We've got customers running pairs of stamping presses who still have people carrying parts from one to the next. I want a press line transfer robot to stand between two presses: it takes the sheet part out of the first die, parks it on the way where needed, turns it over if the next operation needs that, and puts it in the second die. It needs an operator console. Die centres are 4.2 m apart, with 3.6 m clear between the dies, and parts are handed over 1,400 mm above the floor. Parts are oily steel sheet, up to 400 by 500 mm and 4 kg. We need 15 parts a minute straight through and 10 a minute turned over, with a press stroke of 1 second. Lift flat parts at least 60 mm clear, and place them within 0.5 mm every time.

The site gives us three-phase 220 V at 20 A and air at 0.5 MPa. Keep it to 6 kW. It's a press shop, so expect oil mist and dirt. Stopping has to follow IEC 60204-1, no press may stroke unless the robot is out of the way, and a part being turned mustn't drop if the air fails. We can bolt to the floor, but it isn't flat, so allow at least 5 mm of levelling each way. The whole set should stay under 1.4 tonnes.

We'll build about 60 sets a year. I'd like the build cost near 45 million won, so spend on what moves fast and keep the rest plain. We're a plate and machining shop: there's no money for dies or moulds, and our laser stops at 10 mm plate.

# The design

**Four metres between strokes**

At 15 parts a minute a cycle lasts 4 s, and the press takes 1 s of it. One gripper would travel 4.2 m out and 4.2 m back: 8.4 m at 2.8 m/s is 3 s before any acceleration or gripping. That rules out a single long-reach arm.

I use one bar with four tools, 1,050 mm apart. All four pick together, move one pitch and place together. The stations are die, rest, turnover, rest, die. Two pitches of 2,100 mm would need fewer tools but twice the stroke. Three pitches of 1,400 mm leave no station in the middle for turning.

The cycle is 0.45 s to the pick, 0.65 s across, 0.45 s back to the middle and two dips of 0.4 s: 2.35 s, or 3.35 s with the press. The parked bar measures 3,429 mm over its end screws, so it fits the 3.6 m between dies.

**Turning beside the bar**

A rotary wrist on each tool would add mass to both fast axes. A separate column at the middle station turns the part while the bar waits. Closing, turning and opening take 2.2 s, so a turned part takes 4.55 s.

**A bar that runs between rollers**

The bar is a 40 by 120 mm aluminium profile with hardened vee tracks above and below. Four 112 mm rollers carry it and four eccentric ones take up play. Profile rails over this length cost more and suit dirt less. The tools hang 380 mm to one side, so four parts give 4 × 39 N × 0.38 m = 59 N·m of roll. The two vees resist it.

A module 3 rack and a 32-tooth pinion drive the bar. A linear motor would have no tooth play, but the price target rules it out. Tooth play is 0.16 mm, and the reducer's 5 arcmin adds 0.07 mm at the 48 mm radius.

Bar, tools and parts weigh about 78 kg. The rotor makes that feel like about 104 kg, an estimate to be tested. At 10.4 m/s² this takes 1,080 N. Its root mean square over the cycle is about 700 N, before friction. The 3 kW servo gives 9.55 N·m × 5 × 0.95 / 0.048 m = 945 N continuously and three times that briefly. At 2.8 m/s it turns at about 2,790 rpm, under its 3,000.

With the motor off, a 65 by 100 mm buffer takes ½ × 104 × 2.8² = 408 J, of its rated 430 J.

**Lifting the carriage**

The lift is 74 mm. The cups end 71 mm above the pass line, which leaves about 69 mm under a 2 mm sheet. The gooseneck arms rise over the part's inner edge.

About 160 kg goes up and down. A 50 mm air cylinder carries 1,963 mm² × 0.5 MPa = 980 N of its 1,570 N. A 0.2 s move at up to 650 mm/s needs 7.5 m/s²: 160 × 7.5 + 590 = 1,790 N, plus screw, brake and rotor inertia. The 2 kW servo on a 20 mm lead gives 1,800 N rated and 5,400 N peak. That inertia and the load over a whole cycle are still to be worked out.

The motor's brake acts through the belt, and with a broken belt it would hold nothing. A second brake therefore sits on the ball screw's own pulley. It holds 12 N·m, against 1,570 N × 0.02 m / 2π = 5 N·m for the load without air.

Both rails and both screw bearings sit on one 19 mm rail plate. Its rail seats are milled in one set-up. Welding it in afterwards would pull them out of line, so it is bolted to four lugs.

**Holding a part 600 mm out from its guides**

Two air cylinders close two paddles. Servo jaws would cost more and gain nothing between two fixed positions. The 40 mm cylinder holds one jaw on buffers with 525 N, and the 25 mm one clamps against it with 205 N, so the part stays near the axis.

The clamp and the part's weight put 245 N on a pad 594 mm beyond the guide rods. Each jaw's four bushes stand in pairs 47 mm apart: 245 × 594 / (2 × 47) = 1,550 N each. The jaws' weight, the off-centre cylinders and uneven sharing may raise that to about 2,150 N, of a rated 4,000 N.

The turning head with a part weighs at most 50 kg. Even with all of it 0.3 m from the axis, 4.5 kg·m² × 13.1 rad/s² = 59 N·m. The drive gives 44 N·m rated and 132 N·m peak.

**Stage and floor**

The idle stage hangs from the pedestal on slotted profile and two steel arms. Legs of its own would need separate levelling against the bar. Each 32 mm rest cylinder gives 400 N and raises its plate 30 mm to the pass line.

The pedestal is a welded plate box that also holds the electrics. Filling it with concrete would add about 0.6 m³ × 2.4 = 1.4 t, the whole allowance. M20 feet level it by 8 mm each way, and the floor brackets follow in slots. A full-speed buffer stop, estimated at 20 kN, acts 1.56 m up and tries to lift one side by about 29 kN. Two M16 anchors a side resist it, with 14.5 kN each. Their soles are 19 mm thick: 14,500 N at 55 mm from the nearest rib puts 132 MPa on a strip 100 mm wide. At 9.5 mm it would be 527 MPa, and the steel yields at about 225.

**Plate, bar and profile at sixty sets**

Most steel plate is 9.5 mm or thinner, so the laser cuts it to shape. Thicker plates are plasma-cut, and milled where they locate something. Aluminium serves the carriage, arms and jaws, where mass costs force. Rollers and pinions are turned and hardened. The stage, bar and rack angle are sawn from bought sections. A supplier must already have the bar's section and the lipped rack angle, since there is no money for a new die. Motors, reducers, ball screw, rails, tracks, cylinders, valves and switchgear are bought.

**Leads, air and the press permit**

One energy chain crosses the lift and another the feed. The tools' hoses then run inside the bar. The turnover's two hoses and signal lead pass through the 22 mm spindle bore.

A press may stroke only through a board contact in series with two force-guided contacts. These close only while two sensors see a cam on the parked bar. A stop brakes the drives, then removes torque after 0.5 s: stop category 1. Check valves lock the jaw cylinders if air is lost.

**Building it and keeping it running**

The pedestal is welded, painted and levelled. Then come rail plate, rails, ball screw, carriage and drives. The bar slides in from the end, and jack screws under the rollers set the rack's mesh. Controls, stage, column, jaws and console follow.

The disc and its two cheeks are drilled and reamed together for their dowels, so they are replaced as a set. Doors reach the electrics, the hood lifts off the turnover drive, and a pump oils tracks, rack, rail blocks and ball nut.

**Check against the brief**

- Die spacing and clear width: met, with tools reaching 1,575 + 525 = 2,100 mm each way and 86 mm spare at each end of the parked bar.
- Handover height: met; the rests stand at 1,403 mm, within the feet's adjustment.
- Rate: 17.9 a minute straight and 13.2 turned by calculation; to be tested. Gripping and release must fit in the 0.65 s and 1.45 s left.
- Lift: met, 69 mm under a flat 2 mm sheet.
- Part size and 4 kg: the cups' 56 mm lips give 4 × 2,463 mm² × 0.08 MPa = 790 N, against 39 N of weight and 42 N of shear. A 500 mm part fits: it turns on a 250 mm radius, 420 mm above the stage. Grip on oily sheet is to be tested.
- Placing within 0.5 mm: to be tested for parts that go straight through; drive play adds up to 0.23 mm. Not met yet for turned parts: 217 mm off the axis, the turnover's play adds 217 × (0.16 / 96 + 0.00073) = 0.52 mm. A locking pin, not drawn yet, must hold the disc at each end. The feed's positions must also allow for heat, up to 0.48 mm per 10 °C at the end tools, 2,100 mm from the pinion.
- Power: met by calculation. The axes move in turn, and the feed peaks at 1,080 N × 2.8 m/s = 3 kW, which leaves 3 kW for losses and controls. The current must still be worked out against the site's 20 A.
- Air: to be tested. The cylinders are sized at the full 0.5 MPa, so any loss in filter and hoses lowers their force.
- Stopping and press permit: provided for; to be tested.
- Air failure: check valves lock the jaws, but not met until a larger clamp cylinder keeps the part from slipping; then to be tested.
- Levelling: met, 8 mm each way, of which setting the height to 1,400 mm takes 3 mm and leaves the 5 mm asked for.
- Mass: estimated at 1,220 kg; to be weighed.
- Cost: not costed; to be priced against 45 million won before release. Rack, vee rollers, air jaws and stock sections serve it.
- Oil mist and dirt: not met yet. The doors have gaskets and filters, but the cable ways in the tops of cabinet and column and the console's grip slots are open and must be sealed.
- Console: provided, with screen, buttons and emergency stop.

Weak spots:

- The feed buffer has only 5% in hand, and too little if the motor still drives at its peak force. Hydraulic buffers must take ½ × 104 × 3.02² = 474 J, at the motor's full 3,000 rpm, plus 2,835 N times their stroke, with the stops on the bar moved outward and its junction box out of their way. At 50 mm of stroke that is 616 J, or 12.3 kN if taken evenly. Their peak must stay under the 20 kN that soles and anchors are worked out for.
- At full feed the bar's middle joint lies outside the rollers. Two loaded arms put about 150 N·m on it, plus the bar's own weight, so it must be tested for slip.
- Each floor anchor must hold 14.5 kN in the site's floor, which has to be checked before the anchors are chosen.
- Both lift brakes close only at a stop. If the belt breaks in mid-cycle, the carriage can still sink up to 77 mm onto its buffers. A sensor on the screw must then close its brake; the model has none yet.
- Halfway through a turn the part hangs by friction, and needs a coefficient of about 0.1 on oily sheet. A larger clamp cylinder must hold it twice over at the friction measured; the datum cylinder and bushes must then be worked out again.

**Still missing from the model**

The model that follows doesn't yet have the hydraulic buffers, the larger clamp cylinder, the disc's locking pin, the ball screw's sensor or the seals against oil mist. Each of them holds up its release.

design.py (build123d, millimetres) builds the pieces and their assembly, and ends with product, the parts list, where each made piece names the folder of its shop programs. Its other words: bodies: what moves as one, the first standing still; joins: how the copies of a body hold; joints: a tree, each at 0 in the pose drawn; stops: copies that meet at the end of a range; couples: gears, screws, belts and cables; cables: drawn only; order: each copy with the way it comes from, and how far; show: about six seconds of the product at work; stands: false if it is held, hung or bolted down; mounted: what a wall, door or bench holds; carries: the load of its use; yearly: how many are made in a year; spec: the ratings, loads, sizes and flows of such a product; drives: what moves each axis; tools: tool points with their payload; tolerances: datums, sizes and fits that matter, by piece. Part 1 of 6:

FILE: design.py
"""Press line transfer robot: a two-axis transfer unit with its idle stage, a turnover column and a console.

X runs along the line, Y from the stage toward the pedestal. The origin is on the floor, under the middle
of the cabinet's front.
"""

import math
from collections import namedtuple
from contextlib import contextmanager

from build123d import *


# ---- Stock and standards ----------------------------------------------------------------------------------
T2, T3, T6, T10, T13, T16, T19, T25 = 2.28, 3.04, 6.35, 9.53, 12.7, 15.88, 19.05, 25.4
BEND_R = 2.5
LEAD_IN = 0.5
PITCH = {3: 0.5, 4: 0.7, 5: 0.8, 6: 1, 8: 1.25, 10: 1.5, 12: 1.75, 16: 2, 20: 2.5}  # ISO 261
CLEAR = {3: 3.4, 4: 4.5, 5: 5.5, 6: 6.6, 8: 9, 10: 11, 12: 13.5, 16: 17.5, 20: 22}  # ISO 273
GLAND_THREAD = (20, 1.5)  # EN 60423
SENSOR_THREAD, SENSOR_L, SENSOR_GAP = (12, 1), 45, 2  # EN 60947-5-2
NUT_M20_H = 18  # ISO 4032
CLINCH_HOLE = {4: 5.4, 5: 6.4}  # self-clinching nuts
BEARING_FIT, BEARING_SLIP = 0.01, 0.02  # interference of a pressed bearing ring, and play of one that slides
DOWEL_FIT, DOWEL_SLIP = 0.01, 0.02  # likewise for pins to ISO 2338
PORT_THREAD = (9.73, 0.907)  # G1/8, ISO 228
BUTTON_HOLE = 22.5  # EN 60947-5-1
SLOT_W, SLOT_LIP, SLOT_ROOM, SLOT_NUT, SLOT_DEPTH = 8.2, 4, 17, 5, 12  # slot 8 of aluminium profiles
UP, DOWN, RIGHT, LEFT, BACK, FRONT = (0, 0, 1), (0, 0, -1), (1, 0, 0), (-1, 0, 0), (0, 1, 0), (0, -1, 0)
SIDES = (-1, 1)
CENTRE = ((0, 0),)
RoundCylinder = namedtuple("RoundCylinder", "piston stroke outside length nose nose_l rod rod_out thread thread_l y")


def grid(xs, ys):
    return [(x, y) for x in xs for y in ys]


def pair(spacing, middle=0):
    return (middle - spacing / 2, middle + spacing / 2)


def row(count, spacing, middle=0):
    return [middle + (k - (count - 1) / 2) * spacing for k in range(count)]


def polar(radius, angle):
    return (radius * math.cos(math.radians(angle)), radius * math.sin(math.radians(angle)))


def ring(diameter, count, start=45):
    return [polar(diameter / 2, start + 360 * k / count) for k in range(count)]


def shifted(points, dx, dy):
    return [(x + dx, y + dy) for x, y in points]


# ---- Pedestal ---------------------------------------------------------------------------------------------
CAB_W, CAB_D, CAB_LOW, CAB_TOP = 750, 890, 85, 1045
CAB_INNER, CAB_WALL_H = CAB_W - 2 * T10, CAB_TOP - T10 - CAB_LOW
CAB_FEET = grid(pair(590), (60, 660))
LEVELLING = 8  # the feet go so far up or down, and the floor brackets follow in slots
CAB_EARTH_AT = (-300, 760)
DOOR_W, DOOR_H, DOOR_Z, DOOR_LAP = 640, 780, 600, 25  # the opening at the back
DOOR_SCREWS = grid(pair(DOOR_W + DOOR_LAP), row(3, 360))
GASKET_T, GASKET_GAP = 3, 2  # the doors' foam strip, free and squeezed
VENTS, VENT_D, FAN_SCREWS = grid((0,), pair(560)), 114, grid(pair(105), pair(105))  # for a 120 mm fan
FAN_AT = VENTS[0]  # it blows filtered air in
INLET_X, INLET_Z = row(8, 68), 150  # glands at the back
RISER_AT, RISER_D = (-200, 440), 110  # cable way into the head
STAGE_RISER_AT, SMALL_RISER_D = (0, 26), 30
ISOLATOR_AT = (262, 975)
ISOLATOR_SCREWS = grid(pair(48), (0,))
SOCKET_AT, SOCKET_SCREWS = (265, 725), grid(pair(160), pair(60))
ANCHOR_L, ANCHOR_H, ANCHOR_OUT, ANCHOR_Y = 630, 375, 135, 310
ANCHOR_SOLE_T = T19  # a buffer stop pulls 14.5 kN on each floor anchor
ANCHOR_BAR, ANCHOR_BAR_T = (40, 210), 20  # tapped bars inside the walls take the brackets' bolts
ANCHOR_BARS, ANCHOR_BAR_TAPS = grid(pair(550), (246,)), grid((0,), row(3, 79))
ANCHOR_BOLTS = [bolt for at in ANCHOR_BARS for bolt in shifted(ANCHOR_BAR_TAPS, *at)]
ANCHOR_RIBS = row(3, 210)
HEAD_W, HEAD_FRONT, HEAD_BACK, HEAD_H = 656, 20, 526, 720
HEAD_INNER = HEAD_W - 2 * T10
DECK_FRONT, DECK_TOP = 12, CAB_TOP + HEAD_H + T19
CAP_TOP, CAP_H, CAP_PLAY = 1920, 152, 2.5  # it lies against the deck's right and back edges
CAP_X, CAP_Y, CAP_SCREW_Z = -CAP_PLAY / 2, (DECK_FRONT + HEAD_BACK - CAP_PLAY) / 2, 1777
CAP_SCREW_SPAN = 560  # two screws at the back
GAUGE_X, GAUGE_Y, GAUGE_Z, GAUGE_WINDOW = pair(364), 48, 1826, 66
GAUGE_HOSE_Y, GAUGE_HOSE_WAY = 130, 14
COVER_H, COVER_D, COVER_LAP, COVER_PLAY = 344, 185, 30, 0.2  # the deep flanges spring in between the cheeks
COVER_Z = pair(348, 1394)
COVER_SCREWS = pair(260)
VALVE_PLATE, VALVE_AT = (340, 290), (0, 825)
VALVE_PLATE_SCREWS = grid(pair(314), pair(100))
VALVE_SPARES = grid(pair(370), pair(330, -17))  # screws blank the holes for a larger valve plate
MANIFOLD_X, MANIFOLD_SCREWS = -45, grid((0,), pair(240))
MANIFOLD_OUTLETS = grid((MANIFOLD_X,), (-80, 40, 80))
VALVE_H, VALVE_SEAT = 36, 19
VALVES, VALVE_SCREWS = grid((70,), row(3, 96)), grid(pair(110), (0,))

# ---- Lift -------------------------------------------------------------------------------------------------
LIFT, LIFT_OVER = 74, 3
RAIL_X, RAIL_Y, RAIL_Z, RAIL_L = pair(350), 46, 1462, 480
RAIL_W, RAIL_H, BLOCK_H = 23, 22, 36  # size 25 profile rail
RAIL_SCREWS, RAIL_SCREW_SEAT = grid((0,), row(8, 60)), 13
RAIL_SEAT_W, RAIL_SEAT_DEPTH = 32, 4
# The rail plate carries both rails and both screw bearings. It is never welded, but bolted to four lugs
RAIL_PLATE_GAP, RAIL_LUG, RAIL_LUG_T = 2, 60, 16
RAIL_LUGS, RAIL_LUG_SCREWS = grid(pair(HEAD_INNER - RAIL_LUG), (1165, 1720)), grid((0,), pair(30))
RAIL_PLATE_BACK = RAIL_Y - RAIL_SEAT_DEPTH + T19
BLOCK_Z, BLOCK_SCREWS = (1350, 1570), grid(pair(57), pair(45))
DRIVE_WINDOW, NUT_WINDOW = (-75, 145, 1252, 1463), (-62, 62, 1503, 1705)  # x and z limits
STOP_W, STOP_OUT, STOP_T, BUFFER_OUT, BUFFER_H = 80, 64, 30, 45, 20
STOP_X, STOP_SCREWS, STOP_SEAT = pair(324), grid(pair(35), (0,)), 50
SCREW_Y, SCREW_LEAD = 110, 20  # ball screw 25 x 20
NUT_Z, NUT_D, NUT_SCREWS = 1610, 47, ring(60, 4)
NUT_PLAY, HOUSING_PLAY = 0.6, 1.5  # nut and housing are tightened once the stroke has lined them up
BRACKET_W, BRACKET_H, BRACKET_TAIL = 100, 50, 45
BRACKET_SCREWS = grid(pair(64), pair(26, BRACKET_H / 2))
TAIL_Z, TAIL_H, TAIL_LIP, TAIL_FLOAT = 1470, 25, 4, 2  # the tail bearing slides in its bore
TAIL_SCREWS = grid(pair(74), (TAIL_H / 2,))
HOUSING_D, HOUSING_FLANGE, HOUSING_SCREWS = 62, 7.5, ring(78, 4)
RING_GAP = 0.5  # the 7204 pair stands proud of its housing, so that the ring clamps the outer rings
RING_SEAT = HOUSING_FLANGE + RING_GAP
THRUST_H, THRUST_TAIL = 70, 50  # the block under the housing
THRUST_Z = DECK_TOP - THRUST_H
THRUST_SCREWS, THRUST_DOWELS = grid(pair(74), (10, 34)), grid(pair(36), (20,))
SCREW_Z = DECK_TOP + RING_SEAT - 28
PULLEY_TEETH, PULLEY_D, PULLEY_W, PULLEY_Z, BELT_SPAN = 28, 69.9, 36, 1807, 288  # 800-8M belt
LIFT_MOTOR_Y = SCREW_Y + BELT_SPAN
# The motor's brake acts through the belt, so the screw's pulley has its own. Shims set its gap; none is drawn
BRAKE_D, BRAKE_H, BRAKE_GAP, BRAKE_SCREWS = 90, 40, 0.3, ring(70, 4)
ARMATURE_D, ARMATURE_H, ARMATURE_SEAT, ARMATURE_SCREWS = 80, 10, 4, ring(40, 3, 60)
BRAKE_Z = PULLEY_Z + PULLEY_W + ARMATURE_H + BRAKE_GAP
BRAKE_POST_L = BRAKE_Z + BRAKE_H - DECK_TOP
BRAKE_BRIDGE, BRAKE_POSTS = (180, 110), grid(pair(144), pair(60))
DECK_WAYS = [*grid(GAUGE_X, (GAUGE_HOSE_Y,)), (-200, LIFT_MOTOR_Y)]  # for the gauges' hoses and the brake's lead
MOTOR_PLATE, MOTOR_PLATE_SCREWS, MOTOR_WINDOW = (300, 160), grid(pair(264), pair(100)), (230, 160)
BALANCE_X, BALANCE_SCREWS = 115, grid(pair(46.5), pair(46.5))  # ISO 15552, bore 50
BALANCE_JOINT_L = 25  # a floating joint between rod and lug
RECEIVER_D, RECEIVER_L, RECEIVER_AXIS = 110, 270, 65  # it takes the balance cylinder's air at each dip
RECEIVER_AT, RECEIVER_FEET, RECEIVER_FOOT_T = (BALANCE_X, 400), pair(140), 6
RECEIVER_SCREWS = grid(pair(136), RECEIVER_FEET)
LUG_Z, LUG_W, LUG_H, LUG_TAIL = 1400, 40, 50, 25
LUG_SCREWS = grid((0,), pair(26, LUG_H / 2))
LIFT_SENSOR_X, LIFT_TRIP = -265, 2  # the carriage's edges reach the limit sensors so far past the stroke

# Servo flanges: square, pilot, hole circle, screw, shaft, shaft length, key width
SERVO_130 = (130, 110, 145, 8, 22, 58, 6)
SERVO_80 = (80, 70, 90, 5, 19, 40, 6)
SERVO_FLANGE, SERVO_SHOULDER = 12, 7
FEED_MOTOR_L, LIFT_MOTOR_L, TURN_MOTOR_L = 270, 230, 160  # each with its brake
REDUCER_W, REDUCER_L, REDUCER_PILOT, REDUCER_SCREWS = 115, 140, 110, ring(130, 4)
FEED_RATIO, TURN_RATIO = 5, 10
REDUCER_SHAFT, REDUCER_COLLAR, REDUCER_NOSE = 32, 22, 65

# ---- Feed -------------------------------------------------------------------------------------------------
FEED, FEED_OVER = pair(1200), 15
FEED_ENDS = [limit + hand * FEED_OVER for hand, limit in zip(SIDES, FEED)]
CARRIAGE_W, CARRIAGE_H, CARRIAGE_Z = 1280, 380, 1490
CARRIAGE_BACK = RAIL_Y - BLOCK_H
CARRIAGE_FRONT = CARRIAGE_BACK - T19
LIFT_SENSORS = grid((LIFT_SENSOR_X,), pair(CARRIAGE_H + LIFT + 2 * LIFT_TRIP, CARRIAGE_Z - LIFT / 2))
BAR_HALF, BAR_T, BAR_H, BAR_Y, BAR_Z = 1700, 40, 120, -105, 1541
BAR_SLOTS, BAR_CORES = row(3, 35), grid((0,), pair(35))
BAR_ENTRY, BAR_EXITS, BAR_PORT_D = 930, (615, 1485), 24  # ways for the hoses inside the bar
BAR_BOX_X = -850
LOOP_X, LOOP_R, LOOP_T = -1335, 63, 20  # the feed's energy chain: centre and radius of its bend, height
LOOP_Y = (CARRIAGE_FRONT + BAR_Y + BAR_T / 2) / 2
LOOP_FROM, LOOP_TO, LOOP_END_L, LOOP_SCREWS = -615, -980, 22, grid(pair(36), (0,))  # on carriage and bar
TRAY_X, TRAY_L, TRAY_SCREWS = -1356, 700, row(3, 300)
TRAY_W, TRAY_H, TRAY_T = 65, 35, 5
SPLICE, SPLICE_SCREWS = (400, 100), grid((-140, -85, 85, 140), BAR_SLOTS)
TRACK_L, TRACK_W, TRACK_H, TRACK_FLANK = 2820, 24, 12, 6
TRACK_SCREWS, TRACK_SCREW_SEAT = grid(row(10, 305), (0,)), 6
ROLLER_X, ROLLER_D, TOP_ROLLER_D, ROLLER_W, ROLLER_BITE = row(4, 380), 112, 62, 36, 5
ROLLER_Z = BAR_Z - BAR_H / 2 - TRACK_H - ROLLER_D / 2 + ROLLER_BITE
TOP_ROLLER_Z = BAR_Z + BAR_H / 2 + TRACK_H + TOP_ROLLER_D / 2 - ROLLER_BITE
ROLLER_OUT, ROLLER_SCREWS = CARRIAGE_FRONT - BAR_Y, ring(68, 6, 30)
STUD_PLAY = 2  # a jack screw under each carrying roller sets the rack's mesh
JACK, JACK_Z, JACK_OUT, JACK_SCREWS = (50, 20, 30), 1350, 18, grid(pair(32), (0,))
MODULE, PINION_TEETH, WHEEL_TEETH, RACK_TEETH, BACKLASH = 3, 32, 64, 180, 0.08
PINION_R = MODULE * PINION_TEETH / 2
PINION_HUB, PINION_L, PINION_SEAT = 18, 52, 43.5
RACK_L, RACK_W, RACK_Y = RACK_TEETH * math.pi * MODULE, 30, -47
ANGLE_L, ANGLE_W, ANGLE_H, ANGLE_T, ANGLE_Z = 1690, 60, 45, 5, 1471
ANGLE_LIP = 6  # it lies under the bar, on the same face as the lower track
RACK_SCREWS, ANGLE_SCREWS = row(7, 270), row(6, 310)
PINION_Z = ANGLE_Z - RACK_W + MODULE - PINION_R
FEED_STOP_T, FEED_STOP_ROWS = 50, pair(26)  # one stop on the carriage, and two as dogs on the bar
FEED_STOP_SCREWS = grid([x for x, y in STOP_SCREWS], FEED_STOP_ROWS)
FEED_BUFFER_D, FEED_BUFFER_L, FEED_BUFFER_OUT = 65, 100, 38  # it stops the bar from full speed
DOG_X = [end + hand * (FEED_STOP_T + FEED_BUFFER_L) for hand, end in zip(SIDES, FEED_ENDS)]  # from behind
DOG_Z = BAR_Z + BAR_SLOTS[2] / 2
DOG_PLATE, DOG_HOLE = (50, 100), 8.4  # each dog is bolted through the bar to a plate on its front
CLEAR_CAM_L, CLEAR_CAM_T = 100, 16  # two sensors see it while all tools are clear of the dies
FEED_SENSORS = sorted(grid(pair(486), (1462,)) + grid(pair(30), (1486,)))  # limits, and bar clear
OILER_X, OILER_DROP, OILER_SCREWS = -285, 45, grid(pair(46), (0,))  # a felt on each track
OILER_Z = pair(BAR_H + 2 * (TRACK_H + OILER_DROP), BAR_Z)
FELT_TEETH = 20  # a felt pinion oils the rack
FELT_R = MODULE * FELT_TEETH / 2
FELT_AT = (-11 * math.pi * MODULE, PINION_Z + PINION_R - FELT_R)
OIL_PUMP, OIL_PUMP_AT = (70, 120, 70), (-600, 1530)
CHAIN_X, CHAIN_Y, CHAIN_R, CHAIN_ARCH_Z, CHAIN_T, CHAIN_W = -408, 55, 60, 1755, 26, 60
CHAIN_LEGS, CHAIN_SCREWS = (130, 360), grid(pair(56, -CHAIN_R), (-110,))
DUCT_W, DUCT_D, DUCT_H, DUCT_WALL, DUCT_SCREWS = 40, 80, 430, 4, grid((25,), (60, 200))
CHAIN_ANCHOR_Z, CHAIN_ANCHOR_SCREWS = 225, grid(pair(46), (15,))  # the chain's fixed end in the duct
JUNCTION_AT, JUNCTION_SCREWS = (CHAIN_X - CHAIN_R, 1530), grid(pair(100), (0,))

# ---- Arms and tools ---------------------------------------------------------------------------------------
ARM_PITCH = 1050
ARM_X = row(4, ARM_PITCH)
ARM_PLATE, ARM_PLATE_SCREWS = (144, 96), grid(pair(110), BAR_SLOTS)
ARM_REACH, ARM_ROOT, ARM_NOSE_LOW, ARM_NOSE_TOP = 435, 44, 107, 133
ARM_HEEL, ARM_THROAT, ARM_SHOULDER, ARM_KNEE = 65, 262, 28, 200
ARM_SCREWS = grid((0,), pair(56))
ARM_HOLES = [(55 + 33 * k, -22 + 25 * k) for k in range(6)]
TOOL_OUT, STEM_SPAN, STEM_L = 352, 134, 85
TOOL_PLATE, CUP_H = (90, 164), 83
CUPS, CUP_D = grid(pair(64), pair(100)), 60  # 790 N at -80 kPa, for 39 N of weight and 42 N of shear
EJECTOR_SCREWS = grid((0,), pair(44))
TOOL_Y = BAR_Y - BAR_T / 2 - T10 - TOOL_OUT
TOOL_Z = BAR_Z + ARM_NOSE_LOW - STEM_L - T6

# ---- Idle stage -------------------------------------------------------------------------------------------
PROFILE, STAGE_RAIL_H, STAGE_L, STAGE_TOP, STAGE_Y = 45, 60, 2544, 1200, -462
TIE_L, POST_L, OUTREACH_L, STRUT_L = 365, 500, 758, 183
STAGE_RAIL_Y = pair(TIE_L + PROFILE, STAGE_Y)
FRAME_X = 678
FRAME_LOW = STAGE_TOP - STAGE_RAIL_H - POST_L
FRAME_MID = FRAME_LOW + PROFILE + STRUT_L / 2
FRAME_RAIL_Z = pair(STRUT_L + PROFILE, FRAME_MID)
STRUT_Y = (128, STAGE_RAIL_Y[1] + OUTREACH_L)
LINK_L = FRAME_X - (PROFILE + CAB_W) / 2
GUSSET, GUSSET_W, GUSSET_T, GUSSET_HOLE = 56, 40, 6, 34
LINK_SCREWS = grid((STRUT_Y[0] + PROFILE / 2 + GUSSET_HOLE,), FRAME_RAIL_Z)
OUTRIGGER, OUTRIGGER_WALL, OUTRIGGER_Y = 120, 5, 430
OUTRIGGER_L = FRAME_X - PROFILE / 2 - T10 - CAB_W / 2
OUTRIGGER_PLATE, OUTRIGGER_SCREWS = (180, 274), grid(pair(140), pair(STRUT_L + PROFILE))
PASS_LINE = 1403  # the top of the raised rests and of the open paddle; the lowered cups reach 3 below it
REST_X, REST_LIFT, REST_D = pair(2 * ARM_PITCH), 30, 380
REST_Z = PASS_LINE - REST_LIFT - T10 - STAGE_TOP
REST_BASE, REST_BASE_SCREWS = (330, 455), grid(pair(280), pair(TIE_L + PROFILE))
REST_DECK, REST_DECK_Y = (340, 190), -10
REST_POSTS, REST_POST_L = grid(pair(280), (-60,)), 80
REST_RODS, REST_ROD_L = grid(pair(260), (30,)), 148
REST_TAPS = grid(pair(32.5), pair(32.5))  # ISO 15552, bore 32
REST_SENSOR, REST_HOSE_WAY = (0, -50), (0, 120)
REST_BARREL_L = REST_LIFT + 94
GUIDE_D, BUSH_FLANGE, BUSH_SCREWS = 20, 8, grid((0,), pair(44))

# ---- Turnover column; its Y counts from the face toward the stage -----------------------------------------
COLUMN_AT = (0, -1345)
COL_W, COL_D, COL_TOP = 500, 535, 1210
COL_INNER, COL_WALL_H = COL_W - 2 * T6, COL_TOP - T16 - CAB_LOW
COL_FEET = grid(pair(380), pair(390, -COL_D / 2))
COL_DOOR_W, COL_DOOR_H, COL_DOOR_Z = 400, 760, 740
COL_DOOR_SCREWS = grid(pair(COL_DOOR_W + DOOR_LAP), row(3, 350))
COL_INLET_X = row(4, 70)
COL_RISER_AT = (-150, -420)
COL_PANEL, COL_PANEL_Z, COL_PANEL_SCREWS = (380, 490), 777, grid(pair(346), pair(450))
COL_PANEL_LIFT = 25
COL_EARTH_AT, COL_PANEL_EARTH_AT = (120, -200), (-110, -200)
LEG_X, LEG_W, LEG_H, LEG_OUT, LEG_BEND_R = pair(420), 80, 255, 110, 8
LEG_SCREWS = grid(pair(48), row(3, 35, 196))
HOOD_LOW, HOOD_H, HOOD_R, HOOD_PLAY = 1194, 596, 150, 1.5
HOOD_INNER, HOOD_D = COL_W + 2 * HOOD_PLAY, COL_D + HOOD_PLAY + 2 * T2
HOOD_LEDGE = (300, 20)  # carries the hood's front on the column
HOOD_SCREW_X, HOOD_SCREW_Z = pair(440), COL_TOP - T16 / 2
WINDOW, WINDOW_AT, WINDOW_R, PANE_T = (220, 224), (36, 429), 16, 3
LOUVRE_L, LOUVRE_W, LOUVRE_H = 80, 14, 6
LOUVRES = grid(pair(114, WINDOW_AT[0]), row(7, 29, 145))
AXIS_Z = 1620
HOOD_SLOT = 60  # the hood lifts off past the spindle, and the upright screens the slot
TURN_MOTOR_Z = AXIS_Z - MODULE * (PINION_TEETH + WHEEL_TEETH) / 2
UPRIGHT_W, UPRIGHT_H, UPRIGHT_Y, UPRIGHT_RIB_X = 330, 510, -30, pair(290)
SPINDLE_D, SPINDLE_BORE, SPINDLE_PILOT, SPINDLE_SCREWS = 40, 22, 60, ring(86, 6, 30)
BARREL_D, BARREL_NOSE, BARREL_L, BARREL_FLANGE = 110, 23, 86, 14
BARREL_SCREWS, BARREL_RING_SCREWS = ring(134, 4), ring(95, 4, 0)
SPACER_L, WHEEL_HUB, WHEEL_L, WHEEL_FLAG = 68, 20, 50, 70
WHEEL_SEAT, WHEEL_BORE = pair(0.04, SPINDLE_D)  # g6 in H7
PILLAR_L, PILLARS = 159, grid(pair(180), pair(100))
PILLAR_D, PILLAR_SEAT_D, PILLAR_SEAT = 25, 25.04, 4  # seats in both plates fix the gears' distance
GEAR_PLATE, GEAR_PLATE_UP = (220, 250), 50
DISC_D, DISC_Y, DISC_HOLE_D = 790, 50, 110
DISC_HOLES = [polar(302, half + angle) for half in (0, 180) for angle in (-27, 27, 70)]
CHEEK_X, CHEEK_OUT, CHEEK_BAR, CHEEK_ROOT, CHEEK_TIP, CHEEK_GAP = 225, 240, 40, 295, 258, 228
BEAM_BACK, CHEEK_LUG = 138, 30
CHEEK_FEET, CHEEK_SCREWS = (-280, -243, 243, 280), pair(70, (BEAM_BACK + CHEEK_OUT) / 2)
CHEEK_DOWELS, CHEEK_DOWEL_PILOT = pair(523), 5  # the pilots are opened through disc and cheek as one
JAW_ROD_X, JAW_ROD_Y, JAW_ROD_L = pair(370), 205, 700
JAW_ROD_FLAT = (8.4, 1)  # width and depth, for the set screw
BUSH_D, BUSH_L, JAW_BUSH_L = 32, 42, 45  # LM20UU, and ISO 10285 series 3
SLEEVE_D, SLEEVE_L, SLEEVE_SCREWS = 42, 92, ring(53, 4)  # the clamping moment puts 2150 N on a bush
CARRIER_W, CARRIER_NOSE, CARRIER_ROOT_W = 430, 440, 180
PAD_Y = TOOL_Y - COLUMN_AT[1] - DISC_Y - T10  # under the middle of the part
PADDLE_FROM, PADDLE_L, PADDLE_W, PADDLE_T = 340, 480, 70, 20
PADDLE_SCREWS = grid((0,), (25, 75))
PAD_W, PAD_L, PAD_T, PAD_EYE = 110, 150, 3, 20
PAD_DRAINS = grid(pair(50), (-60, -40, -20, 20, 40, 60))  # slots take up the sheet's oil
PAD_MOUNTS, PAD_MOUNT_H = grid(pair(44), (0,)), 8  # the shoe rocks on two rubber mounts, and so lies flat
PAD_SENSOR = PAD_MOUNT_H + T6 + PAD_T - SENSOR_GAP  # the part sensor's face, over the paddle
JAW_SHUT = AXIS_Z - PASS_LINE
JAW_OPEN = JAW_SHUT + PAD_T + T6 + PAD_MOUNT_H + PADDLE_T
# The lower jaw is the datum: 525 N hold it on two buffers, against the upper jaw's 205 N and 175 N of weight.
# It stops as far past the axis as it springs back under the clamp.
JAW_STOP, JAW_BUFFERS = JAW_OPEN - T25 / 2 - BUFFER_H, grid(pair(270), (190,))
JAW_CYLINDER_X, NOSE_PITCH, NOSE_NUT_H, ROD_PITCH, CYLINDER_CAP = 70, 1.5, 8, 1.25, 25
CLAMP_AIR = RoundCylinder(piston=25, stroke=240, outside=30, length=310, nose=22, nose_l=22,  # ISO 6432
                          rod=10, rod_out=28, thread=10, thread_l=22, y=160)
DATUM_AIR = RoundCylinder(piston=40, stroke=230, outside=46, length=315, nose=30, nose_l=30,
                          rod=16, rod_out=39, thread=12, thread_l=24, y=184)
# The carriers tilt under the clamp, so each piston rod ends in a floating joint
JOINT_FLANGE, JOINT_FLATS, JOINT_FLOAT, JOINT_SCREWS = 8, 19, 1, grid((0,), pair(46))
DISC_BOX_AT = (0, -140)
STEADY_W, STEADY_Z, STEADY_SCREWS = 110, 357, row(4, 26)
TURN_DRIVE_AT, JAW_VALVE_AT = (60, 90), (0, -130)

# ---- Console; its front is its own -Y ---------------------------------------------------------------------
CONSOLE_AT, CONSOLE_TURN = (600, -1870), 76
STAR_R, STAR_W, STAR_BLEND = 350, 100, 110
CASTER_R, CASTER_H, CASTER_SCREWS = 278, 84, grid(pair(58), pair(58))
CASTER_WHEEL, CASTER_TRAIL, CASTER_SWIVELS = 50, 34, (0, 90, 0, 90)
STAND_D, STAND_WALL, STAND_L = 60, 3, 678
STAND_GLANDS, STAND_WAY = grid(pair(30), (0,)), 40
STAND_TOP = CASTER_H + T10 + STAND_L
STAND_PLATE, STAND_SCREWS = 240, ring(190, 4, 0)
FOOT_RIB, HEAD_RIB, RIB_LAND, RIB_SWEEP = (240, 175), (115, 155), 24, 230
BOX_W, BOX_D, BOX_FRONT_H, BOX_SLOPE, BOX_LIP = 470, 340, 141, 13, 24
BOX_BACK_H = BOX_FRONT_H + BOX_D * math.tan(math.radians(BOX_SLOPE))
DESK_L = BOX_D / math.cos(math.radians(BOX_SLOPE))
DESK_SCREWS = grid(row(3, 210), pair(DESK_L - 30))
GRIP_SLOT, GRIP_AT = (150, 16), (50, 62)
SCREEN, SCREEN_AT, SCREEN_RIM = (240, 190), (-50, 35), 14
SCREEN_SCREWS = grid(pair(SCREEN[0] - SCREEN_RIM + 2), pair(120))
DISPLAY, SCREEN_DEPTH, CONTACT_H, GUARD_T = (176, 132), 45, 45, 2
BUTTONS, BUTTON_COLOURS = grid(row(6, 60), (-118,)), ("Green", "Red", "Green", "Red", "Black", "Green")
STOP_AT, JOG_AT = (135, -35), (150, 95)
HOOK_AT, HOOK_SCREWS = (180, BOX_BACK_H - 25), grid(pair(60), (0,))
DESK = Pos(0, 0, (BOX_FRONT_H + BOX_BACK_H) / 2) * Rot(BOX_SLOPE, 0, 0)

# ---- Electrical panel, seen from the door ------------------------------------------------------
PANEL, PANEL_Y, PANEL_Z = (620, 740), 540, 600
PANEL_SCREWS = grid(pair(580), pair(700))
DIN_L, DIN_H, DIN_Z, DIN_SCREWS = 540, 7.5, (20, -150), pair(510)  # EN 60715, 35 x 7.5
DIN_DEVICES = {  # rail, place along it, size
    "Power supply": (0, 212, (62, 125, 115)), "Controller": (0, 100, (150, 90, 85)),
    "Permit relay A": (0, 8, (22.5, 100, 115)), "Permit relay B": (0, -18, (22.5, 100, 115)),
    "Safety relay": (0, -72, (67.5, 100, 115)), "Terminal block": (0, -180, (124, 60, 48)),
    "Feed breaker": (1, 205, (54, 85, 75)), "Lift breaker": (1, 145, (54, 85, 75)),
    "Turnover breaker": (1, 76, (72, 85, 75)), "Contactor B": (1, 0, (45, 85, 95)),
    "Contactor A": (1, -65, (45, 85, 95)), "Supply breaker": (1, -125, (36, 85, 75)),
    "Breaker": (1, -190, (54, 85, 75)),
}
FOOT_T, PLUG_H = 3, 10
BIG_DRIVE, SMALL_DRIVE, FILTER, RESISTOR = (90, 180, 180), (60, 160, 150), (70, 150, 70), (50, 180, 40)
DRIVES_AT, RESISTOR_AT, FILTER_AT = grid((230, 110), (220,)), (0, 220), (-120, -290)
BOARD, BOARD_T, BOARD_AT, BOARD_LIFT = (110, 80), 1.6, (-170, 220), 10
EARTH_AT, EARTH_STUD_H = (220, -290), 13
BOARD_SCREWS = grid(pair(100), pair(70))
BOARD_TERMINALS = dict(zip(("controller", "to press", "supply", "from press"), grid(pair(58), pair(64))))


# ---- Features ---------------------------------------------------------------------------------------------
def side(way, x=0, y=0, z=0):
    """The plane at a point that looks along way; on upright planes, Y is up."""
    return Plane((x, y, z), x_dir={BACK: LEFT, RIGHT: BACK, LEFT: FRONT}.get(way, RIGHT), z_dir=way)


def spots(points, plane=Plane.XY):
    return Locations(*[plane.location * Pos(x, y) for x, y in points])


def block(width, depth, z0, z1, points=CENTRE, mode=Mode.ADD):
    with spots(points, Plane.XY.offset((z0 + z1) / 2)):
        Box(width, depth, z1 - z0, mode=mode)


def boss(diameter, z0, z1, points=CENTRE, plane=Plane.XY, mode=Mode.ADD):
    with spots(points, plane.offset((z0 + z1) / 2)):
        Cylinder(diameter / 2, z1 - z0, mode=mode)


def bore(diameter, z0, z1, points=CENTRE, plane=Plane.XY):
    boss(diameter, z0, z1, points, plane, Mode.SUBTRACT)


def holes(diameter, points, thickness):
    """Holes through a plate that lies on Z = 0; a thread is drawn at its major diameter."""
    bore(diameter, 0, thickness, points)


def blind_taps(size, points, face, depth):
    """Tapped holes in a face, drilled three pitches deeper than their thread."""
    core, drilled = round(size - PITCH[size] + 0.01, 1), depth + 3 * PITCH[size]
    point = core / 2 / math.tan(math.radians(59))
    bore(size, -depth, 0, points, face)
    bore(core, -drilled, 0, points, face)
    with spots(points, face.offset(-drilled - point / 2)):
        Cone(0, core / 2, point, mode=Mode.SUBTRACT)


def countersunk(size, points, face, thickness):
    """Seats for ISO 10642 heads."""
    head = 2.24 * size
    bore(CLEAR[size], -thickness, 0, points, face)
    with spots(points, face.offset(-head / 4)):
        Cone(0, head / 2, head / 2, mode=Mode.SUBTRACT)


def lead_in(diameter, points, face):
    """A chamfer at the mouth of a seat."""
    with spots(points, face.offset(-LEAD_IN)):
        Cone(diameter / 2 - LEAD_IN, diameter / 2 + LEAD_IN, 2 * LEAD_IN, mode=Mode.SUBTRACT)


def dowel_holes(diameter, points, face, depth, blind=False):
    """Reamed holes with a lead-in."""
    bore(diameter, -depth, 0, points, face)
    lead_in(diameter, points, face)
    if blind:
        with spots(points, face.offset(-depth - 0.15 * diameter)):
            Cone(0, diameter / 2, 0.3 * diameter, mode=Mode.SUBTRACT)


def levelling_slots(size, points, face, thickness):
    with BuildSketch(face) as slots:
        with Locations(*points):
            SlotCenterToCenter(2 * LEVELLING, CLEAR[size], rotation=90)
    extrude(slots.sketch, thickness, mode=Mode.SUBTRACT)


def outline(*corners, mode=Mode.ADD):
    """Adds a polygon to the sketch; a corner (x, y, r) is rounded."""
    with BuildSketch() as shape:
        Polygon(*[corner[:2] for corner in corners], align=None)
        for x, y, *radius in corners:
            if radius:
                fillet(shape.vertices().sort_by_distance((x, y, 0))[0], radius[0])
    add(shape.sketch, mode=mode)


def panel(x0, x1, y0, y1, radius=0, mode=Mode.ADD):
    """Adds a rectangle to the sketch, by its limits."""
    with Locations(((x0 + x1) / 2, (y0 + y1) / 2)):
        if radius:
            RectangleRounded(x1 - x0, y1 - y0, radius, mode=mode)
        else:
            Rectangle(x1 - x0, y1 - y0, mode=mode)


def window(size, at, radius):
    panel(*pair(size[0], at[0]), *pair(size[1], at[1]), radius, Mode.SUBTRACT)


def folded(points, thickness, radius):
    """Adds the section of a bent sheet to the sketch; points run anticlockwise along its outside."""
    path = [Vector(*point) for point in points]
    inward = [(b - a).normalized().rotate(Axis.Z, 90) for a, b in zip(path, path[1:])]
    mitres = [inward[0], *[(a + b) / (1 + a.dot(b)) for a, b in zip(inward, inward[1:])], inward[-1]]
    inside = [tuple(point + mitre * thickness)[:2] for point, mitre in zip(path, mitres)][::-1]
    outline(points[0], *[(*point, radius + thickness) for point in points[1:-1]], points[-1],
            inside[0], *[(*point, radius) for point in inside[1:-1]], inside[-1])


def pan(width, height, depth):
    """A sheet with four flanges folded up along Z, and relieved corners."""
    for inset, mode in ((0, Mode.ADD), (T2, Mode.SUBTRACT)):
        with BuildPart() as form:
            block(width - 2 * inset, height - 2 * inset, inset, depth)
            fillet(form.edges().group_by(Axis.Z)[0], BEND_R + T2 - inset)
        add(form.part, mode=mode)
    corners, relief, seam = grid(pair(width), pair(height)), BEND_R + T2 + 1, T2 + 0.3
    block(2 * relief, 2 * relief, 0, relief, corners, Mode.SUBTRACT)
    block(2 * seam, 2 * seam, 0, depth, corners, Mode.SUBTRACT)


def with_lead_ins(profile):
    """A turned profile (diameter, z), anticlockwise, as (radius, z) with its square outer edges chamfered."""
    path, result = [Vector(d / 2, z) for d, z in profile], []
    for before, corner, after in zip(path[-1:] + path, path, path[1:] + path[:1]):
        arrive, leave = corner - before, after - corner
        square = arrive.normalized().cross(leave.normalized()).Z > 0.99
        if square and corner.X > 0 and min(arrive.length, leave.length) > 3 * LEAD_IN:
            result += [corner - arrive.normalized() * LEAD_IN, corner + leave.normalized() * LEAD_IN]
        else:
            result.append(corner)
    return [(point.X, point.Y) for point in result]


def turned(profile):
    with BuildSketch(Plane.XZ) as section:
        Polygon(*with_lead_ins(profile), align=None)
    revolve(section.sketch, Axis.Z)


def hexagon(across, z0, z1, mode=Mode.ADD):
    with BuildSketch(Plane.XY.offset(z0)) as section:
        RegularPolygon(across / 2, 6, major_radius=False)
    extrude(section.sketch, z1 - z0, mode=mode)


def keyway(width, reach, z0, z1, mode=Mode.SUBTRACT):
    """A keyway or key along +X, to DIN 6885."""
    block(reach, width, z0, z1, [(reach / 2, 0)], mode)


def tooth_gaps(teeth, z0, z1):
    """Cuts involute teeth of 20 degrees; one tooth points along +X."""
    pitch_r, pressure = MODULE * teeth / 2, math.radians(20)
    base_r, root_r, out_r = pitch_r * math.cos(pressure), pitch_r - 1.25 * MODULE, pitch_r + 1.2 * MODULE

    def half_gap(radius):
        roll = math.acos(min(base_r / radius, 1))
        at_pitch = (math.pi * MODULE / 2 + BACKLASH) / (2 * pitch_r)
        return math.degrees(at_pitch + math.tan(roll) - roll - math.tan(pressure) + pressure)

    radii = (max(base_r, root_r) + 0.3, pitch_r, out_r)
    with BuildSketch() as gap:
        with BuildLine():
            flanks = [[polar(r, hand * half_gap(r)) for r in radii] for hand in SIDES]
            for flank in flanks:
                ThreePointArc(*flank)
            Polyline(flanks[0][0], *[polar(root_r, hand * half_gap(root_r)) for hand in SIDES], flanks[1][0])
            Line(flanks[0][-1], flanks[1][-1])
        make_face()
    with BuildSketch(Plane.XY.offset(z0)) as gaps:
        with PolarLocations(0, teeth, 180 / teeth):
            add(gap.sketch)
    extrude(gaps.sketch, z1 - z0, mode=Mode.SUBTRACT)


def vee_rim(diameter, stock=0):
    """The rim of a roller, whose flanks bear on those of the vee track."""
    mouth, depth = TRACK_W / 2 - TRACK_FLANK + ROLLER_BITE - stock, ROLLER_BITE + 1
    return [(diameter, -ROLLER_W / 2), (diameter, -mouth), (diameter - 2 * depth, depth - mouth),
            (diameter - 2 * depth, mouth - depth), (diameter, mouth), (diameter, ROLLER_W / 2)]


def roller_profile(stock=0):
    """stock: what is left on vee and bore for grinding."""
    seat = 47 - BEARING_FIT - 2 * stock
    return [(41, -ROLLER_W / 2), *vee_rim(ROLLER_D, stock), (seat, ROLLER_W / 2), (seat, -14), (41, -14)]


def slotted(width, height, side_slots, cores):
    """Adds an extrusion's section to the sketch: a slot in each narrow face, and screw ports for M8."""
    Rectangle(width, height)
    half = [(SLOT_W / 2, 0), (SLOT_W / 2, -SLOT_LIP), (SLOT_ROOM / 2, -SLOT_LIP),
            (SLOT_ROOM / 2, -SLOT_LIP - SLOT_NUT - 0.3), (SLOT_ROOM / 2 - 3, -SLOT_DEPTH)]
    with BuildSketch() as slot:
        Polygon(*[(-x, y) for x, y in half], *half[::-1], align=None)
    mouths = [Location((0, hand * height / 2, 0), 90 - 90 * hand) for hand in SIDES]
    mouths += [Location((hand * width / 2, y, 0), -90 * hand) for hand in SIDES for y in side_slots]
    with Locations(*mouths):
        add(slot.sketch, mode=Mode.SUBTRACT)
    with Locations(*cores):
        Circle(6.8 / 2, mode=Mode.SUBTRACT)


def voids(width, height, points):
    with Locations(*points):
        Rectangle(width, height, mode=Mode.SUBTRACT)


def rod(diameter, length, inside=0):
    return [(inside, 0), (diameter, 0), (diameter, length), (inside, length)]


# ---- Turned profiles (diameter, z) ------------------------------------------------------------------------
# Seats for bearings 6204 and 7204 are 20 and 47 across, those for 6208 are 40 and 80. The ring that turns
# is pressed, and the other slides.
SCREW_HOUSING = [(41, -26), (HOUSING_D - 0.04, -26), (HOUSING_D - 0.04, 0), (94, 0), (94, HOUSING_FLANGE),
                 (47 + BEARING_SLIP, HOUSING_FLANGE), (47 + BEARING_SLIP, RING_SEAT - 28), (41, RING_SEAT - 28)]
ROLLER_CAP = [(40, -4), (46.9, -4), (46.9, 0), (84, 0), (84, 5), (40, 5)]
ROLLER_STUD = [(0, -31), (20, -31), (20, -18), (18.4, -18), (18.4, -15), (20, -15), (20, 0), (40, 0),
               (40, ROLLER_OUT - 20), (27, ROLLER_OUT - 20), (27, ROLLER_OUT - 14),
               (20 - BEARING_SLIP, ROLLER_OUT - 14), (20 - BEARING_SLIP, ROLLER_OUT + 10), (18.4, ROLLER_OUT + 10),
               (18.4, ROLLER_OUT + 13), (20, ROLLER_OUT + 13), (20, ROLLER_OUT + 26), (0, ROLLER_OUT + 26)]
PINION = [(REDUCER_SHAFT, 0), (56, 0), (56, PINION_HUB), (2 * (PINION_R + MODULE), PINION_HUB),
          (2 * (PINION_R + MODULE), PINION_L), (46, PINION_L), (46, PINION_SEAT), (REDUCER_SHAFT, PINION_SEAT)]
WHEEL = [(WHEEL_BORE, 0), (52, 0), (52, WHEEL_HUB), (MODULE * (WHEEL_TEETH + 2), WHEEL_HUB),
         (MODULE * (WHEEL_TEETH + 2), WHEEL_L), (WHEEL_BORE, WHEEL_L)]
FRONT_BEARING = BARREL_L - SPACER_L - 36
SPINDLE_FACE, SPINDLE_NUT = UPRIGHT_Y - DISC_Y, BARREL_L + WHEEL_L
SPINDLE_KEY, KEY_SEAT, KEY_Z = (12, 8, 36), SPINDLE_D / 2 - 5, BARREL_L + 22  # DIN 6885 A
PINION_KEYWAY, WHEEL_KEYWAY = (10, REDUCER_SHAFT / 2 + 3.3), (12, SPINDLE_D / 2 + 3.3)
SPINDLE_HOUSING = [(72, -BARREL_NOSE), (BARREL_D - 0.1, -BARREL_NOSE), (BARREL_D - 0.1, 0), (156, 0),
                   (156, BARREL_FLANGE), (BARREL_D, BARREL_FLANGE), (BARREL_D, BARREL_L), (80 + BEARING_SLIP, BARREL_L),
                   (80 + BEARING_SLIP, FRONT_BEARING), (72, FRONT_BEARING)]
SPINDLE = [(SPINDLE_BORE, SPINDLE_FACE - 8), (SPINDLE_PILOT - 0.08, SPINDLE_FACE - 8),
           (SPINDLE_PILOT - 0.08, SPINDLE_FACE), (106, SPINDLE_FACE), (106, SPINDLE_FACE + 16),
           (50, SPINDLE_FACE + 16), (50, FRONT_BEARING), (SPINDLE_D + BEARING_FIT, FRONT_BEARING),
           (SPINDLE_D + BEARING_FIT, FRONT_BEARING + 21), (SPINDLE_D - 0.4, FRONT_BEARING + 23),
           (SPINDLE_D - 0.4, BARREL_L - 23), (SPINDLE_D + BEARING_FIT, BARREL_L - 21),
           (SPINDLE_D + BEARING_FIT, BARREL_L - 1), (WHEEL_SEAT, BARREL_L),
           (WHEEL_SEAT, SPINDLE_NUT - 5),
           (37.6, SPINDLE_NUT - 5), (37.6, SPINDLE_NUT - 1), (SPINDLE_D, SPINDLE_NUT - 1),
           (SPINDLE_D, SPINDLE_NUT + 14), (SPINDLE_BORE, SPINDLE_NUT + 14)]
BUSH_SLEEVE = [(BUSH_D + 0.03, 0), (SLEEVE_D, 0), (SLEEVE_D, T19), (64, T19), (64, T19 + BUSH_FLANGE),
               (SLEEVE_D, T19 + BUSH_FLANGE), (SLEEVE_D, SLEEVE_L), (BUSH_D + 0.03, SLEEVE_L)]
INNER_SPACER, OUTER_SPACER = rod(50, SPACER_L, SPINDLE_D + 0.2), rod(79.8, SPACER_L, 71)
TOOL_STEM, REST_POST, PILLAR = rod(14, STEM_L), rod(25, REST_POST_L), rod(PILLAR_D, PILLAR_L + 2 * PILLAR_SEAT)
REST_ROD, JAW_ROD = rod(GUIDE_D, REST_ROD_L), rod(GUIDE_D, JAW_ROD_L)


# ---- Pedestal ---------------------------------------------------------------------------------------------
def make_cabinet_floor():
    with BuildPart() as plate:
        with BuildSketch():
            panel(*pair(CAB_INNER), T6, CAB_D - T6)
        extrude(amount=T10)
        holes(CLEAR[20], CAB_FEET, T10)
        holes(5, [CAB_EARTH_AT], T10)
    return plate.part


def make_cabinet_left():
    with BuildPart() as plate:
        with BuildSketch():
            panel(0, CAB_D, 0, CAB_WALL_H)
        extrude(amount=T10)
        holes(CLEAR[16], shifted(ANCHOR_BOLTS, ANCHOR_Y, -CAB_LOW), T10)
        holes(8, shifted(LINK_SCREWS, 0, -CAB_LOW), T10)
    return plate.part


def make_cabinet_right():
    with BuildPart() as plate:
        add(make_cabinet_left())
        for (y, z), opening, size, screws in ((ISOLATOR_AT, 12, CLEAR[5], ISOLATOR_SCREWS),
                                              (SOCKET_AT, 40, 5, SOCKET_SCREWS)):
            holes(opening, [(y, z - CAB_LOW)], T10)
            holes(size, shifted(screws, y, z - CAB_LOW), T10)
    return plate.part


def make_cabinet_front():
    x, z = VALVE_AT[0], VALVE_AT[1] - CAB_LOW
    with BuildPart() as plate:
        with BuildSketch():
            panel(*pair(CAB_INNER), 0, CAB_WALL_H)
            window((200, 240), (x, z), 20)  # hoses reach the valves from behind
        extrude(amount=T6)
        holes(5, shifted(VALVE_PLATE_SCREWS + VALVE_SPARES, x, z), T6)
    return plate.part


def make_cabinet_back():
    with BuildPart() as plate:
        with BuildSketch():
            panel(*pair(CAB_INNER), 0, CAB_WALL_H)
            window((DOOR_W, DOOR_H), (0, DOOR_Z - CAB_LOW), 10)
        extrude(amount=T6)
        holes(5, shifted(DOOR_SCREWS, 0, DOOR_Z - CAB_LOW), T6)
        holes(GLAND_THREAD[0], grid(INLET_X, (INLET_Z - CAB_LOW,)), T6)
    return plate.part


def make_cabinet_top():
    with BuildPart() as plate:
        with BuildSketch():
            panel(*pair(CAB_W), 0, CAB_D)
        extrude(amount=T10)
        holes(RISER_D, [RISER_AT], T10)
        holes(SMALL_RISER_D, [STAGE_RISER_AT, (CHAIN_X + CHAIN_R, CHAIN_Y)], T10)
        holes(CLEAR[8], shifted(BALANCE_SCREWS, BALANCE_X, SCREW_Y), T10)
        holes(5, shifted(RECEIVER_SCREWS, *RECEIVER_AT), T10)
    return plate.part


def make_panel_bar():
    with BuildPart() as bar:
        with BuildSketch():
            Rectangle(CAB_INNER, 40)
        extrude(amount=T6)
        holes(5, grid([x for x, y in PANEL_SCREWS if y > 0], (0,)), T6)
    return bar.part


def vented_door(width, height, screws):
    with BuildPart() as door:
        with BuildSketch():
            RectangleRounded(width + 2 * DOOR_LAP, height + 2 * DOOR_LAP, 10)
        extrude(amount=T2)
        holes(CLEAR[5], screws, T2)
        holes(VENT_D, VENTS, T2)
        for at in VENTS:
            holes(CLEAR[4], shifted(FAN_SCREWS, *at), T2)
    return door.part


def make_cabinet_door():
    return vented_door(DOOR_W, DOOR_H, DOOR_SCREWS)


def make_head_right():
    cover_screws = [(HEAD_BACK - COVER_LAP / 2, z + dz - CAB_TOP) for z in COVER_Z for dz in COVER_SCREWS]
    with BuildPart() as plate:
        with BuildSketch():
            panel(HEAD_FRONT, HEAD_BACK, 0, HEAD_H)
        extrude(amount=T10)
        holes(CLEAR[5], cover_screws, T10)
    return plate.part


def make_head_left():
    with BuildPart() as plate:
        add(make_head_right())
        holes(CLEAR[5], shifted(DUCT_SCREWS, CHAIN_Y, 0), T10)
    return plate.part


def lift_stop_heights():
    """The middles of the stop blocks below and above the carriage."""
    reach = CARRIAGE_H / 2 + LIFT_OVER + BUFFER_H + STOP_T / 2
    return (CARRIAGE_Z - reach - LIFT, CARRIAGE_Z + reach)


def rail_seats():
    """The middles of the milled seats; each rail lies against the inner shoulder of its seat."""
    return [x + math.copysign(RAIL_SEAT_W - RAIL_W, x) / 2 for x in RAIL_X]

def make_rail_plate():
    with BuildPart() as plate:
        with BuildSketch():
            panel(*pair(HEAD_INNER - 2 * RAIL_PLATE_GAP), RAIL_PLATE_GAP, HEAD_H - RAIL_PLATE_GAP, 15)
            for x0, x1, z0, z1 in (DRIVE_WINDOW, NUT_WINDOW):
                panel(x0, x1, z0 - CAB_TOP, z1 - CAB_TOP, 10, Mode.SUBTRACT)
        extrude(amount=T19)
        block(RAIL_SEAT_W, HEAD_H, T19 - RAIL_SEAT_DEPTH, T19, grid(rail_seats(), (HEAD_H / 2,)), Mode.SUBTRACT)
        for x in RAIL_X:
            holes(6, shifted(RAIL_SCREWS, x, RAIL_Z - CAB_TOP), T19)
        for x, z in grid(STOP_X, lift_stop_heights()):
            holes(8, shifted(STOP_SCREWS, x, z - CAB_TOP), T19)
        holes(CLEAR[8], shifted(TAIL_SCREWS, 0, TAIL_Z - CAB_TOP), T19)
        holes(CLEAR[8], shifted(THRUST_SCREWS, 0, THRUST_Z - CAB_TOP), T19)
        dowel_holes(8 + DOWEL_SLIP, shifted(THRUST_DOWELS, 0, THRUST_Z - CAB_TOP), side(UP, z=T19), T19)
        holes(SENSOR_THREAD[0], shifted(LIFT_SENSORS, 0, -CAB_TOP), T19)
        for x, z in RAIL_LUGS:
            holes(CLEAR[10], shifted(RAIL_LUG_SCREWS, x, z - CAB_TOP), T19)
    return plate.part


def make_rail_lug():
    with BuildPart() as lug:
        block(RAIL_LUG, RAIL_LUG, 0, RAIL_LUG_T)
        holes(10, RAIL_LUG_SCREWS, RAIL_LUG_T)
    return lug.part


def make_deck():
    with BuildPart() as plate:
        with BuildSketch():
            panel(*pair(HEAD_W), DECK_FRONT, HEAD_BACK)
            window(MOTOR_WINDOW, (0, LIFT_MOTOR_Y), 10)
            window((BRACKET_W + 10, 2 * THRUST_TAIL + 8), (0, SCREW_Y), 5)
        extrude(amount=T19)
        holes(8, shifted(MOTOR_PLATE_SCREWS, 0, LIFT_MOTOR_Y), T19)
        holes(GAUGE_HOSE_WAY, DECK_WAYS, T19)
        holes(CLEAR[8], shifted(BRAKE_POSTS, 0, SCREW_Y), T19)
        height = CAP_SCREW_Z - DECK_TOP + T19
        blind_taps(5, CENTRE, side(RIGHT, HEAD_W / 2, CAP_Y, height), 12)
        blind_taps(5, grid(pair(CAP_SCREW_SPAN), (0,)), side(BACK, CAP_X, HEAD_BACK, height), 12)
    return plate.part


def make_gauge_plate():
    with BuildPart() as plate:
        with BuildSketch():
            outline((-230, 0), (230, 0), (230, 75, 15), (-230, 75, 15))
        extrude(amount=T6)
        holes(12, grid(GAUGE_X, (GAUGE_Z - DECK_TOP,)), T6)
    return plate.part


def make_cap():
    margin, screw_height = 2 * T2 + CAP_PLAY, CAP_TOP - CAP_SCREW_Z
    with BuildPart() as cap:
        pan(HEAD_W + margin, HEAD_BACK - DECK_FRONT + margin, CAP_H)
        bore(GAUGE_WINDOW, 0, HEAD_BACK, shifted(grid(GAUGE_X, (CAP_TOP - GAUGE_Z,)), CAP_X, 0), side(BACK))
        bore(CLEAR[5], 0, HEAD_W, [(0, screw_height)], side(RIGHT))
        bore(CLEAR[5], 0, HEAD_BACK, grid(pair(CAP_SCREW_SPAN), (screw_height,)), side(FRONT))
    return cap.part


def make_rear_cover():
    with BuildPart() as cover:
        pan(HEAD_INNER - COVER_PLAY, COVER_H, COVER_D)
        with BuildSketch():
            with Locations(*grid(row(3, 140), row(4, 24))):  # vents
                SlotOverall(100, 8)
        extrude(amount=T2, mode=Mode.SUBTRACT)
        bore(CLINCH_HOLE[5], -HEAD_W, HEAD_W, grid(COVER_SCREWS, (COVER_D - COVER_LAP / 2,)), side(RIGHT))
    return cover.part


def make_anchor_back():
    with BuildPart() as plate:
        with BuildSketch():
            panel(*pair(ANCHOR_L), 0, ANCHOR_H - ANCHOR_SOLE_T)
        extrude(amount=T10)
        levelling_slots(16, shifted(ANCHOR_BOLTS, 0, -ANCHOR_SOLE_T), Plane.XY, T10)
    return plate.part


def make_anchor_bar():
    with BuildPart() as bar:
        block(*ANCHOR_BAR, 0, ANCHOR_BAR_T)
        holes(16, ANCHOR_BAR_TAPS, ANCHOR_BAR_T)
    return bar.part


def make_anchor_sole():
    half = ANCHOR_L / 2
    with BuildPart() as plate:
        with BuildSketch():
            outline((-half, 0), (-half, -ANCHOR_OUT, 15), (half, -ANCHOR_OUT, 15), (half, 0))
        extrude(amount=ANCHOR_SOLE_T)
        holes(CLEAR[16], grid(pair(ANCHOR_L - 90), (-85,)), ANCHOR_SOLE_T)  # for M16 floor anchors
    return plate.part


def make_anchor_rib():
    with BuildPart() as rib:
        with BuildSketch():
            outline((0, 0), (ANCHOR_OUT - 20, 0), (ANCHOR_OUT - 20, 20), (25, ANCHOR_H - 20), (0, ANCHOR_H - 20))
        extrude(amount=T10)
    return rib.part


def make_outrigger():
    with BuildPart() as tube:
        with BuildSketch():
            RectangleRounded(OUTRIGGER, OUTRIGGER, 2 * OUTRIGGER_WALL)
            offset(amount=-OUTRIGGER_WALL, mode=Mode.SUBTRACT)
        extrude(amount=OUTRIGGER_L)
    return tube.part


def make_outrigger_plate():
    with BuildPart() as plate:
        with BuildSketch():
            RectangleRounded(*OUTRIGGER_PLATE, 8)
        extrude(amount=T10)
        holes(CLEAR[8], OUTRIGGER_SCREWS, T10)
        holes(CLEAR[10], CENTRE, T10)  # vents the welded tube
    return plate.part


def make_valve_plate():
    with BuildPart() as plate:
        with BuildSketch():
            RectangleRounded(*VALVE_PLATE, 5)
        extrude(amount=T6)
        holes(CLEAR[5], VALVE_PLATE_SCREWS, T6)
        holes(30, [(MANIFOLD_X, 0), *MANIFOLD_OUTLETS, *VALVES], T6)
        holes(5, shifted(MANIFOLD_SCREWS, MANIFOLD_X, 0), T6)
        for at in VALVES:
            holes(5, shifted(VALVE_SCREWS, *at), T6)
    return plate.part


def make_chain_duct():
    with BuildPart() as tube:
        with BuildSketch():
            RectangleRounded(DUCT_W, DUCT_D, 2 * DUCT_WALL)
            offset(amount=-DUCT_WALL, mode=Mode.SUBTRACT)
        extrude(amount=DUCT_H)
        bore(5, 0, DUCT_W, DUCT_SCREWS, side(RIGHT))
        bore(CLEAR[5], 0, DUCT_W, CHAIN_ANCHOR_SCREWS, side(LEFT, z=CHAIN_ANCHOR_Z))
    return tube.part


def foot_screws(size):
    """The two screws of a device that stands on a sheet foot."""
    return grid((0,), pair(size[1] + 20))


def panel_nuts():
    screws = grid(DIN_SCREWS, DIN_Z) + shifted(foot_screws(RESISTOR), *RESISTOR_AT)
    screws += shifted([(y, x) for x, y in foot_screws(FILTER)], *FILTER_AT)
    screws += [point for at in DRIVES_AT for point in shifted(foot_screws(BIG_DRIVE), *at)]
    return [*screws, EARTH_AT]


def make_electrical_panel():
    with BuildPart() as plate:
        with BuildSketch():
            RectangleRounded(*PANEL, 5)
        extrude(amount=T3)
        holes(CLEAR[5], PANEL_SCREWS, T3)
        holes(CLINCH_HOLE[5], panel_nuts(), T3)
        holes(3, shifted(BOARD_SCREWS, *BOARD_AT), T3)
    return plate.part


def make_interlock_board():
    with BuildPart() as board:
        with BuildSketch():
            Rectangle(*BOARD)
        extrude(amount=BOARD_T)
        holes(3.2, BOARD_SCREWS, BOARD_T)
    return board.part


# ---- Lift -------------------------------------------------------------------------------------------------
def make_stop_block():
    with BuildPart() as stop:
        block(STOP_W, STOP_T, 0, STOP_OUT)
        holes(CLEAR[8], STOP_SCREWS, STOP_OUT)
        bore(15, STOP_SEAT, STOP_OUT, STOP_SCREWS)
        bore(8, -STOP_T, STOP_T, [(0, BUFFER_OUT)], side(FRONT))
    return stop.part


def make_screw_housing():
    with BuildPart() as housing:
        turned(SCREW_HOUSING)
        holes(6 + HOUSING_PLAY, HOUSING_SCREWS, HOUSING_FLANGE)
    return housing.part


def make_screw_ring():
    with BuildPart() as cover:
        boss(94, 0, T10)
        holes(41, CENTRE, T10)
        holes(6 + HOUSING_PLAY, HOUSING_SCREWS, T10)
    return cover.part


def make_thrust_block():
    root, seat = RAIL_PLATE_BACK - SCREW_Y, HOUSING_D + HOUSING_PLAY
    with BuildPart() as thrust:
        with BuildSketch():
            panel(*pair(BRACKET_W), root, THRUST_TAIL)
        extrude(amount=THRUST_H)
        holes(34, CENTRE, THRUST_H)
        bore(seat, THRUST_H - 32, THRUST_H)
        lead_in(seat, CENTRE, side(UP, z=THRUST_H))
        blind_taps(6, HOUSING_SCREWS, side(UP, z=THRUST_H), 18)
        blind_taps(8, THRUST_SCREWS, side(FRONT, y=root), 18)
        dowel_holes(8 - DOWEL_FIT, THRUST_DOWELS, side(FRONT, y=root), 18, blind=True)
    return thrust.part


def make_tail_block():
    root = RAIL_PLATE_BACK - SCREW_Y
    with BuildPart() as tail:
        with BuildSketch():
            panel(*pair(BRACKET_W), root, 38)
        extrude(amount=TAIL_H)
        holes(42, CENTRE, TAIL_H)
        bore(47 + BEARING_SLIP, TAIL_LIP, TAIL_H)  # bearing 6204
        lead_in(47, CENTRE, side(UP, z=TAIL_H))
        blind_taps(8, TAIL_SCREWS, side(FRONT, y=root), 18)
    return tail.part
